Our utility customers want a light insulator for their 10 kV overhead lines. It hangs the conductor from the crossarm and keeps it apart from the earthed pole. At dead ends it lies along the line instead. Fitters carry several up a pole, so keep each under 1.3 kg, 340 mm long and 100 mm across as it sits in service. We'd make about 20,000 a year. It's a cheap product bought by the thousand, so cost matters a lot.

It must hold 70 kN for a minute; everyday pull is up to 15 kN. Highest system voltage is 12 kV at 50 Hz, with 95 kV lightning impulse and 42 kV wet withstand. Sites are very heavily polluted (class IV, so 31 mm of surface path per kV of highest voltage), from -60 to +50 °C. Both ends meet existing IEC 60120 size 16 hardware. On the crossarm is a ball: shank 15.8 to 17.0 mm, head 31.8 to 33.3 across and 12.1 to 13.4 high, bearing radius 23. The conductor clamp has the matching socket, with a neck of at least 19.2 mm. One fitter must be able to couple and uncouple the crossarm end up the pole, with the line dead and the load off, using a hook and no more than 250 N. Nothing loose to drop, please, and it mustn't uncouple when the line goes slack.

We're an ordinary line-hardware firm. We have machining, presses, rubber and plastics moulding and assembly in house, and the usual foundries, forges, heat treaters, platers, sheet-metal shops and stock suppliers within reach.

# The design

**What 70 kN and 12 kV ask for**

The rated pull is 70 kN for a minute, and the everyday pull is about a fifth of that. The surface path must be at least 12 × 31 = 372 mm. For a 95 kV impulse I want the customary 160 mm of air between bare metal. The length limit of 340 mm has to hold both couplings, both rod joints and the insulating gap.

A toughened glass disc is the familiar answer, but the common 70 kN disc is about 255 mm across, far over the 100 mm limit. A porcelain rod could be slim. At a working stress of about 40 MPa it needs 1,750 mm², a core 47 mm thick. Over 200 mm that is 0.8 kg of porcelain, and steel ends of about the same weight take it past 1.3 kg.

So I separate the jobs: a glass-fibre rod carries the pull, rubber gives the surface, and a steel fitting at each end makes the coupling. The rod is pultruded glass in epoxy, 16 mm across. It carries 70,000 / 201 = 348 MPa against about 1,000 MPa of strength, and only 75 MPa at the everyday 15 kN.

**Holding a smooth rod**

The joint to the rod settles more than the rod's own strength does. Glue at a cautious 10 MPa would need 70,000 / (π × 16 × 10) = 139 mm at each end. With 78 mm for the ball, shank and socket head, that makes 356 mm before there is any gap between the fittings. A thread would cut the fibres that carry the load.

I crimp steel barrels onto the rod with eight jaws. The bore closes 0.2 mm under the rod's diameter, which I estimate gives 140 MPa of pressure. The jaws cover 44 mm at the ball end and 55 mm at the socket end. With friction of 0.25, the shorter joint slips at 140 × 0.25 × π × 16 × 44 = 77 kN. A 14 mm rod at the same pressure and jaw length would slip at 68 kN, so 16 mm stays.

The jaws start 7 mm from the barrel's mouth, and the bore narrows gently up to 9 mm, so the rod isn't pinched at the edge. Another 4 mm of rod runs on past the jaws. That puts 66 mm of rod in the socket fitting and 55 mm in the ball fitting. With 102 mm between the mouths, the rod is 223 mm long.

The barrels are 24 mm across, and 23 mm over the crimp flats. At the end of the jaws the steel section is 238 mm², so it works at 294 MPa. The ball's 16.2 mm shank is the tighter place, at 70,000 / 206 = 340 MPa. Plain C45 would be close to yield there. I choose 42CrMo4, quenched and tempered to 700 MPa yield, which is still ductile enough to crimp.

**A ball that passes the gauge after zinc**

The ball's head is 32.4 mm across and 12.6 mm high. Zinc of about 0.1 mm a side brings it to the middle of the standard's limits and leaves the forging room on both sides.

Turning it from 33 mm bar would start with 650 g of steel, about three times the finished weight. At 20,000 a year a drop forging pays. It lies flat in the die with the parting through its axis, and the ball and shank come to size. Only the barrel and lip are turned. The fitting is then galvanized, and the bore is drilled last so that it stays free of zinc. A coarse feed leaves fine ridges that bite into the rod.

**A socket that locks on a slack line**

The crossarm's ball enters from the side, then the pull draws it up into a spherical seat. The entry is 17.5 mm high and the chamber 26.5 mm, so the seat lies 9 mm beyond the entry's roof. The neck is 20.6 mm wide. The head is 55 mm across around a 36 mm chamber, which leaves 9.5 mm walls at the sides.

On a slack line the ball could drop back to the entry. A loose cotter would stop it, but it can fall from the fitter's hand. I use a bought spring-steel W clip to IEC 60372, which stays in the socket both open and locked. Locked, its 7.9 mm wide strip stands on edge between ball and floor. Even if it lies right on the floor, 17.5 − 7.9 = 9.6 mm remains under the entry's roof, and the lowest ball head is 12.1 mm high. The domed crown can sink a little between the legs, which still leaves at least 1.4 mm of overlap.

The clip works through a window 16 mm wide and 9.5 mm high, opposite the entry. Its legs are wider than the window and spring against the sides. Notches and humps give a locked place and an open place 29.5 mm apart. A recess 33.5 mm wide takes the clip's curls when it is open, and the recess's 35° back leads the toes into the window during fitting. Locked, the eye stands 7 mm out of the head, well inside the sheds.

The chamber is wider than its neck, so a forging die can't form it, and milling it through the entry is slow. I have the socket investment cast round a soluble core, which forms the chamber, entry and window together. Heat treatment, turning, zinc and boring follow as for the ball.

**Surface path and seal**

The housing is grey HTV silicone. It stays flexible at -60 °C and sheds water when dirty; EPDM would be cheaper but does worse on both counts.

The sheath is 22 mm across, so 3 mm covers the rod. Three sheds of 90, 80 and 90 mm stand at 28 mm pitch. The sheath and sheds give 252 mm of path, and the bulges and cuffs 131 mm, together 383 mm. Two 90 mm sheds would give about 332 mm, and three of 80 mm about 363 mm; both fall short. When the unit hangs, the smaller middle shed lets drips from the upper rim fall clear of it.

Each barrel mouth has a rounded lip 28 mm across, which lowers the electric field there and keys the rubber. A 39 mm bulge covers it with at least 3 mm of silicone. Cuffs run 48 mm along each barrel and are bonded with primer, so water has a long way to the rod.

The silicone is injected round the crimped core in a mould split along the axis. The sheds taper from 5.5 mm at the root to 1.8 mm at the rim so that they release. At about ten minutes' cure, 20,000 pieces take 3,300 hours in one cavity, so I'd cut two.

**Order of assembly**

1. Saw, sand and clean the rod.
2. Push the socket fitting on until the rod bottoms, and crimp. Do the same with the ball fitting.
3. Pull-test every core at half the rated load.
4. Prime and preheat the core, mould the housing, and trim the flash at the barrels.
5. Push the clip in through the socket's entry, eye first, until its toes snap out behind the window.

**Check against the brief**

- Length: met, 108 + 102 + 96.5 = 306.5 mm against 340 mm.
- Width in service: met, 90 mm over the sheds against 100 mm. With the clip pulled open, its eye reaches 64 mm from the axis.
- Mass: met, about 0.8 kg of steel fittings and 0.3 kg of rod, rubber and clip make 1.1 kg, under the 1.3 kg allowed.
- 70 kN for a minute: to be tested. The rod, barrels and shank have margin. The ball end's crimp has only 10% at friction 0.25, so the crimp setting must be proved by pull tests. In the socket's fillets I expect the skin to reach yield at the rated load, so the first castings must be checked there for cracks and lasting stretch after the pull.
- Everyday 15 kN: to be tested. The rod carries only 75 MPa, but the crimps' hold over years of steady pull is unproven.
- Surface path: met at the drawn sizes, 383 mm against 372 mm. That is only 3% to spare, so the first mouldings must be measured.
- 95 kV impulse and 42 kV wet: to be tested. Bare metal is 198 mm apart in a straight line, over the 160 mm I wanted.
- -60 to +50 °C: to be tested, above all the toughness of the cast socket in the cold.
- Size 16 hardware: met at the drawn sizes. The largest crossarm ball, 33.3 mm across and 13.4 mm high on a 17.0 mm shank, fits the 36 mm chamber, 17.5 mm entry and 20.6 mm neck. With zinc our ball is about 32.6 mm across and 12.8 mm high, and its 16.4 mm shank passes the clamp's 19.2 mm neck. The ball must be gauged after zinc, since die wear and shift add to the coating.
- Slack line: met at the drawn sizes with the clip locked, with at least 1.4 mm of overlap for the lowest ball.
- Working the clip: to be tested. I estimate 53 to 109 N to unlock, depending on friction and window width, where 250 N is allowed. The push that locks it isn't worked out yet and must be measured too. A bought clip must be tried in the window before tooling, as its exact bends are uncertain.
- Nothing loose: to be tested. The clip is 29 mm over its curls and the window 16 mm wide, but the curls can spring inward. The open clip must stay in under the fitter's full 250 N; if it slips out, the window or the clip has to change.
- Cost: not costed. The cast socket is likely the dearest piece, so its foundry price is needed before tooling.

Only the clip can be renewed. Damage to the rubber means a new unit.

design.py (build123d, millimetres) builds the pieces and their assembly, and ends with product, the parts list, where each made piece names the folder of its shop programs. Its other words: bodies: what moves as one, the first standing still; joins: how the copies of a body hold; joints: a tree, each at 0 in the pose drawn; holds_by: the pair that keeps a setting, or hand, or load; flexible: thin and springy; stops: copies that meet at the end of a range; order: each copy with the way it comes from, and how far; show: about six seconds of the product at work; stands: false if it is held, hung or bolted down; mounted: what a wall, door or bench holds; set: formed after fitting; bends: pressed aside as the other moves; in_place: wound, tied or threaded where it sits; carries: the load of its use; yearly: how many are made in a year; spec: the ratings, loads, sizes and flows of such a product; tools: tool points with their payload.

FILE: design.py
from math import asin, degrees, radians, tan

from build123d import *


# Housing; heights count from its middle
HOUSING_L, SHEATH_D, CUFF_D, CUFF_EDGE_R = 198, 22, 30, 1.5
BULGE_D, BULGE_AT, BULGE_R, BULGE_BLEND_R = 39, 59, 13, 15
SHED_DS, SHED_PITCH = (90, 80, 90), 28
SHED_ROOT_T, SHED_RIM_T, SHED_ROOT_R, SHED_RIM_R = 5.5, 1.8, 3, 0.8

# Core rod and the barrels that grip it; heights on a fitting count from its mouth
ROD_D, MOUTH_GAP = 16, 102
BORE_D, DRILL_POINT, BORE_LEAD = 16.2, 140, 0.5  # before crimping
RIDGE_PITCH = 0.3  # the bore has ridges 0.03 high that bite into the rod; drawn plain
LIP_D, LIP_L, LIP_R, LIP_SLOPE_L = 28, 3.8, 2.5, 2  # rounded lip that lowers the field
BARREL_D, CRIMP_AF, CRIMP_JAWS = 24, 23, 8
SOCKET_CRIMP_TO, BALL_CRIMP_TO = 62, 51
CRIMP_FROM, CRIMP_FULL = 7, 9  # the lip stays uncrimped, and the bore narrows gently to the full bite
ROD_TAIL = 4  # the rod runs on past the jaws to the bottom of the bore
CRIMP_BITE = 0.2  # off the rod's diameter, for about 140 MPa; the rod is drawn unsqueezed and the barrel unstretched

# Ball: IEC 60120 size 16, head 32.4 across; forged to size, so with the zinc it lies in the middle of the standard's limits
SHANK_D, BALL_H = 16.2, 12.6
SEAT_R, CROWN_R, BALL_RIM_R, SHANK_R = 23, 50, 2.8, 3
BALL_L, BALL_BARREL_L, BARREL_CONE, BARREL_CHAMFER = 96.5, 61.5, 1, 0.4

# Socket: IEC 60120 size 16B
HEAD_D, HEAD_FROM, HEAD_CONE, SOCKET_L = 55, 65.5, 1.5, 108
HEAD_TOP_R, HEAD_BASE_R, HEAD_ROOT_R = 10, 4, 4
FLOOR_AT, NECK_W, CHAMBER_D, ENTRY_H, CHAMBER_H = 75, 20.6, 36, 17.5, 26.5
FLOOR_R, SHOULDER_R, ENTRY_EDGE_R = 3, 3, 1.2
WINDOW_W, WINDOW_H, WINDOW_R, WINDOW_SILL = 16, 9.5, 0.8, 1.5  # for the clip's eye and legs
RECESS_W, RECESS_R = 33.5, 4  # takes the curls of the opened clip
JAMB_AT, JAMB_ANGLE = 24, 35  # the recess's back leads the clip's toes into the window

# W clip: IEC 60372 size 16B, drawn relaxed, so that each leg stands 0.5 into the window's side
CLIP_W, CURL_SPAN, CURL_R = 7.9, 29, 2.5
CLIP_T, CLIP_L, CURL_AT, NOTCH_R, CLIP_TRAVEL = 1.5, 50, -11.5, 1.5, 29.5
# The bought clip's bends, each as the width over both sides and the place behind the socket's axis
CLIP_NECK, CLIP_KNEE = (4.5, 25), (6, 1)  # the knees meet before the curls can fold through the window
OPEN_NOTCH, OPEN_HUMP = (18, -4.7), (20, 0)
LOCK_HUMP, LOCK_NOTCH = (23, 19), (17, 24.6)
CLIP_TOE = (24, 26.5)  # hooks over the socket's back

RATED_N = 70000  # held for a minute; the everyday pull is a fifth of it
SOCKET_GRIP, BALL_GRIP = SOCKET_CRIMP_TO + ROD_TAIL, BALL_CRIMP_TO + ROD_TAIL
ROD_L = SOCKET_GRIP + MOUTH_GAP + BALL_GRIP
WINDOW_AT = FLOOR_AT + WINDOW_SILL + WINDOW_H / 2
EYE_AT = CURL_AT + CLIP_L - 2 * (CURL_R + CLIP_T)
AXIS_Z = max(SHED_DS) / 2
CORNER = (Align.MIN, Align.MIN)

# Places about the housing
BALL_PLACE = Pos(0, 0, MOUTH_GAP / 2)
SOCKET_PLACE = Rot(0, 180, 0) * BALL_PLACE
ROD_PLACE = Pos(0, 0, -MOUTH_GAP / 2 - SOCKET_GRIP)
CLIP_PLACE = SOCKET_PLACE * Pos(0, 0, WINDOW_AT - CLIP_W / 2)


def corners(section, r):
    """The corners of a half section at radius r, lowest first."""
    return section.vertices().filter_by(lambda v: abs(v.X - r) < 0.001).sort_by(Axis.Y)


def barrel_section(length):
    """Half section of a barrel with the lip at its mouth."""
    with BuildSketch() as section:
        Polygon((0, 0), (LIP_D / 2, 0), (LIP_D / 2, LIP_L), (BARREL_D / 2, LIP_L + LIP_SLOPE_L),
                (BARREL_D / 2, length), (0, length), align=None)
        fillet([*corners(section, LIP_D / 2), corners(section, BARREL_D / 2)[0]], LIP_R)
    return section.sketch


def ball_section():
    with BuildSketch() as section:
        with Locations((0, BALL_L - BALL_H + SEAT_R)):
            Circle(SEAT_R)
        with Locations((0, BALL_L - CROWN_R)):
            Circle(CROWN_R, mode=Mode.INTERSECT)
        fillet(section.vertices(), BALL_RIM_R)
        split(bisect_by=Plane.YZ)
        Rectangle(SHANK_D / 2, BALL_L - BALL_H / 2, align=CORNER)
        add(barrel_section(BALL_BARREL_L))
        Polygon((0, BALL_BARREL_L), (BARREL_D / 2, BALL_BARREL_L), (SHANK_D / 2, BALL_BARREL_L + BARREL_CONE), align=None)
        fillet(corners(section, SHANK_D / 2), SHANK_R)
        chamfer(corners(section, BARREL_D / 2)[-1], BARREL_CHAMFER)
    return section.sketch


def socket_section():
    with BuildSketch() as section:
        add(barrel_section(HEAD_FROM))
        Polygon((0, HEAD_FROM), (BARREL_D / 2, HEAD_FROM), (HEAD_D / 2, HEAD_FROM + HEAD_CONE),
                (HEAD_D / 2, SOCKET_L), (0, SOCKET_L), align=None)
        fillet(corners(section, BARREL_D / 2)[-1], HEAD_ROOT_R)
        fillet(corners(section, HEAD_D / 2)[0], HEAD_BASE_R)
        fillet(corners(section, HEAD_D / 2)[-1], HEAD_TOP_R)
    return section.sketch


def room_section(height):
    """Half section of the room for a ball and its shank, from the socket's floor."""
    with BuildSketch() as section:
        with Locations((0, height - SEAT_R)):
            Circle(SEAT_R)
        Rectangle(CHAMBER_D / 2, height, align=CORNER, mode=Mode.INTERSECT)
        Rectangle(NECK_W / 2, SOCKET_L - FLOOR_AT, align=CORNER)
        fillet([corners(section, CHAMBER_D / 2)[-1], corners(section, NECK_W / 2)[-2]], SHOULDER_R)
        fillet(corners(section, CHAMBER_D / 2)[0], FLOOR_R)
    return section.sketch


def ball_body():
    with BuildPart() as body:
        with BuildSketch(Plane.XZ):
            add(ball_section())
        revolve(axis=Axis.Z)
    return body.part


def clip_room():
    """The recess for the clip's curls, which narrows into the window."""
    back = JAMB_AT - (RECESS_W - WINDOW_W) / 2 * tan(radians(JAMB_ANGLE))
    with BuildPart() as room:
        with BuildSketch(Plane.XY.offset(WINDOW_AT)) as plan:
            Polygon((0, 0), (RECESS_W / 2, 0), (RECESS_W / 2, back), (WINDOW_W / 2, JAMB_AT),
                    (WINDOW_W / 2, HEAD_D), (0, HEAD_D), align=None)
            fillet(corners(plan, RECESS_W / 2)[-1], RECESS_R)
            fillet(corners(plan, WINDOW_W / 2)[0], WINDOW_R)
            mirror(about=Plane.YZ)
        extrude(amount=WINDOW_H / 2, both=True)
        fillet(room.edges().filter_by(Plane.XY), WINDOW_R)
    return room.part


def socket_body():
    upright = Plane.XZ.shift_origin((0, 0, FLOOR_AT))
    with BuildPart() as body:
        with BuildSketch(Plane.XZ):
            add(socket_section())
        solid = revolve(axis=Axis.Z)
        with BuildSketch(upright):  # side entry
            add(room_section(ENTRY_H))
            mirror(about=Plane.YZ)
        extrude(amount=HEAD_D, mode=Mode.SUBTRACT)
        with BuildSketch(upright):  # chamber and seat
            add(room_section(CHAMBER_H))
        revolve(axis=Axis.Z, mode=Mode.SUBTRACT)
        add(clip_room(), mode=Mode.SUBTRACT)
        rims = new_edges(solid, combined=body.part).filter_by(lambda e: solid.shell().distance_to(e @ 0.5) < 0.001)
        fillet(rims.filter_by(lambda e: e.center().Y < JAMB_AT), ENTRY_EDGE_R)
        fillet(rims.filter_by(lambda e: e.center().Y > JAMB_AT), WINDOW_R)
    return body.part


def bore(grip):
    """The blind hole for the rod before crimping, with its lead-in and drill point."""
    r = BORE_D / 2
    with BuildPart() as hole:
        with BuildSketch(Plane.XZ):
            Polygon((0, 0), (r + BORE_LEAD, 0), (r, BORE_LEAD), (r, grip),
                    (0, grip + r / tan(radians(DRILL_POINT / 2))), align=None)
        revolve(axis=Axis.Z)
    return hole.part


def crimped(body, grip):
    """A fitting, drilled and closed on the rod: the jaws leave flats outside and narrow the bore."""
    bite, jaws_to = (ROD_D - CRIMP_BITE) / 2, grip - ROD_TAIL
    with BuildPart() as fitting:
        add(body)
        add(bore(grip), mode=Mode.SUBTRACT)
        with BuildSketch(Plane.XY.offset(CRIMP_FROM)):
            Circle(LIP_D / 2)
            RegularPolygon(CRIMP_AF / 2, CRIMP_JAWS, major_radius=False, rotation=180 / CRIMP_JAWS, mode=Mode.SUBTRACT)
        extrude(amount=jaws_to - CRIMP_FROM, mode=Mode.SUBTRACT)
        with BuildSketch(Plane.XZ):
            Polygon((BORE_D / 2, BORE_LEAD), (BORE_D / 2, grip), (bite, jaws_to), (bite, CRIMP_FULL), align=None)
        revolve(axis=Axis.Z)
    return fitting.part


def make_ball_fitting():
    return crimped(ball_body(), BALL_GRIP)


def make_socket_fitting():
    return crimped(socket_body(), SOCKET_GRIP)


def make_core_rod():
    with BuildPart() as rod:
        with BuildSketch():
            Circle(ROD_D / 2)
        extrude(amount=ROD_L)
    return rod.part


def make_housing():
    with BuildPart() as housing:
        with BuildSketch(Plane.XZ) as section:
            Rectangle(SHEATH_D / 2, BULGE_AT, align=CORNER)
            with Locations((0, BULGE_AT)):  # cuff
                Rectangle(CUFF_D / 2, HOUSING_L / 2 - BULGE_AT, align=CORNER)
            with Locations((BULGE_D / 2 - BULGE_R, BULGE_AT)):  # bulge over the lip
                Circle(BULGE_R)
            split(bisect_by=Plane.YZ.offset(ROD_D / 2))
            fillet([corners(section, SHEATH_D / 2)[-1], corners(section, CUFF_D / 2)[0]], BULGE_BLEND_R)
            fillet(corners(section, CUFF_D / 2)[-1], CUFF_EDGE_R)
            mirror(about=Plane.XZ)
            for k, d in enumerate(SHED_DS, -1):
                with Locations((0, k * SHED_PITCH)):
                    Polygon((SHEATH_D / 2, -SHED_ROOT_T / 2), (d / 2, -SHED_RIM_T / 2),
                            (d / 2, SHED_RIM_T / 2), (SHEATH_D / 2, SHED_ROOT_T / 2), align=None)
            fillet(corners(section, SHEATH_D / 2)[1:-1], SHED_ROOT_R)
            for d in set(SHED_DS):
                fillet(corners(section, d / 2), SHED_RIM_R)
        revolve(axis=Axis.Z)
        # Both barrels are alike under the cuffs; the film of rubber that creeps into their mouths is left out
        with Locations(SOCKET_PLACE, BALL_PLACE):
            add(make_ball_fitting() + bore(BALL_GRIP), mode=Mode.SUBTRACT)
    return housing.part


def clip_line():
    """The middle of the strip: from the eye each half runs forward to its curl, and back outside to its toe."""
    def bend(place, radius, side):
        width, y = place
        return Vector((width - CLIP_T) / 2 + side * abs(radius), y), radius

    r, notch = CURL_R + CLIP_T / 2, NOTCH_R + CLIP_T / 2
    bends = [(Vector(0, EYE_AT), -r), bend(CLIP_NECK, r, 1), bend(CLIP_KNEE, r, 1),  # centre and radius, clockwise if negative
             bend((CURL_SPAN, CURL_AT), r, -1), bend(OPEN_NOTCH, -notch, 1), bend(OPEN_HUMP, r, -1),
             bend(LOCK_HUMP, r, -1), bend(LOCK_NOTCH, -notch, 1), (Vector(CLIP_TOE[0] / 2, CLIP_TOE[1]), 0)]
    here, heading = Vector(0, EYE_AT + r), Vector(1, 0)
    with BuildLine() as line:
        for (a, ra), (b, rb) in zip(bends, bends[1:]):
            out = (b - a).normalized().rotate(Axis.Z, -90 - degrees(asin((rb - ra) / (b - a).length)))
            TangentArc(here, a + out * ra, tangent=heading)
            flat = Line(a + out * ra, b + out * rb)
            here, heading = flat @ 1, flat % 1
        mirror(about=Plane.YZ)
    return line.wire()


def make_w_clip():
    with BuildPart() as clip:
        with BuildSketch():
            with BuildLine():
                add(clip_line())
            trace(line_width=CLIP_T)
        extrude(amount=CLIP_W, dir=(0, 0, 1))
    return clip.part


if __name__ == "__main__":
    lying = Location((0, 0, AXIS_Z), (0, 90, 0))
    assembly = Compound(children=[
        lying * SOCKET_PLACE * make_socket_fitting(),  # Socket fitting-1
        lying * ROD_PLACE * make_core_rod(),  # Core rod-1
        lying * BALL_PLACE * make_ball_fitting(),  # Ball fitting-1
        lying * make_housing(),  # Housing-1
        lying * CLIP_PLACE * make_w_clip(),  # W clip-1
    ])

product = {
    "name": "Composite suspension insulator, 10 kV, 70 kN, socket and ball",
    "yearly": 20000,
    "pieces": {
        # Both fittings are quenched and tempered to 700 MPa yield. At the rated load shank and barrels bear up to 340 MPa,
        # and only the skin of the socket's fillets reaches yield
        "Socket fitting": {"folder": "socket_fitting", "material": "alloy steel 42CrMo4", "finish": "zinc steel", "set": True},
        "Ball fitting": {"folder": "ball_fitting", "material": "alloy steel 42CrMo4", "finish": "zinc steel", "set": True},
        # Insulator-grade rod, all glass lengthwise in epoxy, 1000 MPa strong for 350 at the rated load; named by its family
        "Core rod": {"folder": "core_rod", "material": "pultruded GRP", "finish": "#cfd29a plastic"},
        "Housing": {"folder": "housing", "material": "silicone HTV", "finish": "#9897a6 plastic"},
        "W clip": {"bought": "W clip IEC 60372 size 16B, spring-temper stainless strip", "material": "stainless spring steel 301",
                   "finish": "stainless steel", "grams": 20, "flexible": True},
    },
    "bodies": {"insulator": ["Socket fitting-1", "Core rod-1", "Ball fitting-1", "Housing-1"], "clip": ["W clip-1"]},
    "joins": [
        ["Socket fitting-1", "Core rod-1", "crimp"],
        ["Ball fitting-1", "Core rod-1", "crimp"],
        ["Housing-1", "Core rod-1", "overmould"],  # bonded by primer to rod and barrels, which seals them
        ["Housing-1", "Socket fitting-1", "overmould"],
        ["Housing-1", "Ball fitting-1", "overmould"],
    ],
    "joints": [{"name": "unlock", "type": "slide", "on": "insulator", "moves": "clip",
                "at": [-MOUTH_GAP / 2 - WINDOW_AT, JAMB_AT, AXIS_Z], "axis": [0, 1, 0],
                "range": [0, CLIP_TRAVEL], "holds_by": ["W clip-1", "Socket fitting-1"]}],
    "stops": [{"joint": "unlock", "at": at, "between": ["W clip-1", "Socket fitting-1"]} for at in (0, CLIP_TRAVEL)],
    "bends": [["W clip-1", "Socket fitting-1"]],
    "order": [
        {"put": ["Core rod-1"]},
        {"put": ["Socket fitting-1"], "from": [-1, 0, 0], "travel": SOCKET_GRIP + 5},
        {"put": ["Ball fitting-1"], "from": [1, 0, 0], "travel": BALL_GRIP + 5},
        {"put": ["Housing-1"], "in_place": "poured"},  # injected and cured round the crimped core
        {"put": ["W clip-1"], "from": [0, -1, 0], "travel": 80},
    ],
    "show": [
        {"move": {"unlock": CLIP_TRAVEL}, "seconds": 2.5},
        {"move": {"unlock": CLIP_TRAVEL}, "seconds": 1},
        {"move": {"unlock": 0}, "seconds": 2.5},
    ],
    "stands": False,
    "mounted": ["Socket fitting-1"],  # it hangs on the crossarm's ball, free to turn and to tilt a few degrees
    "carries": [{"on": ["Ball fitting-1"], "newtons": RATED_N, "way": [1, 0, 0]}],
    "spec": {
        "mates": [["Socket fitting-1", "socket 16"], ["Ball fitting-1", "ball 16"]],
        "swap": {"pull": [0, 1, 0], "grip": "Socket fitting-1", "release": "unlock", "live": False, "tools": True},
        "loads": [{"on": "Ball fitting-1", "newtons": RATED_N, "way": [1, 0, 0], "at": [MOUTH_GAP / 2 + BALL_L - BALL_H, 0, AXIS_Z]}],
        "volts": 10000, "amps": 0, "hz": 50, "bil_kv": 95,
        "size": [SOCKET_L + MOUTH_GAP + BALL_L, max(SHED_DS), max(SHED_DS)], "grams": 1100,
    },
}
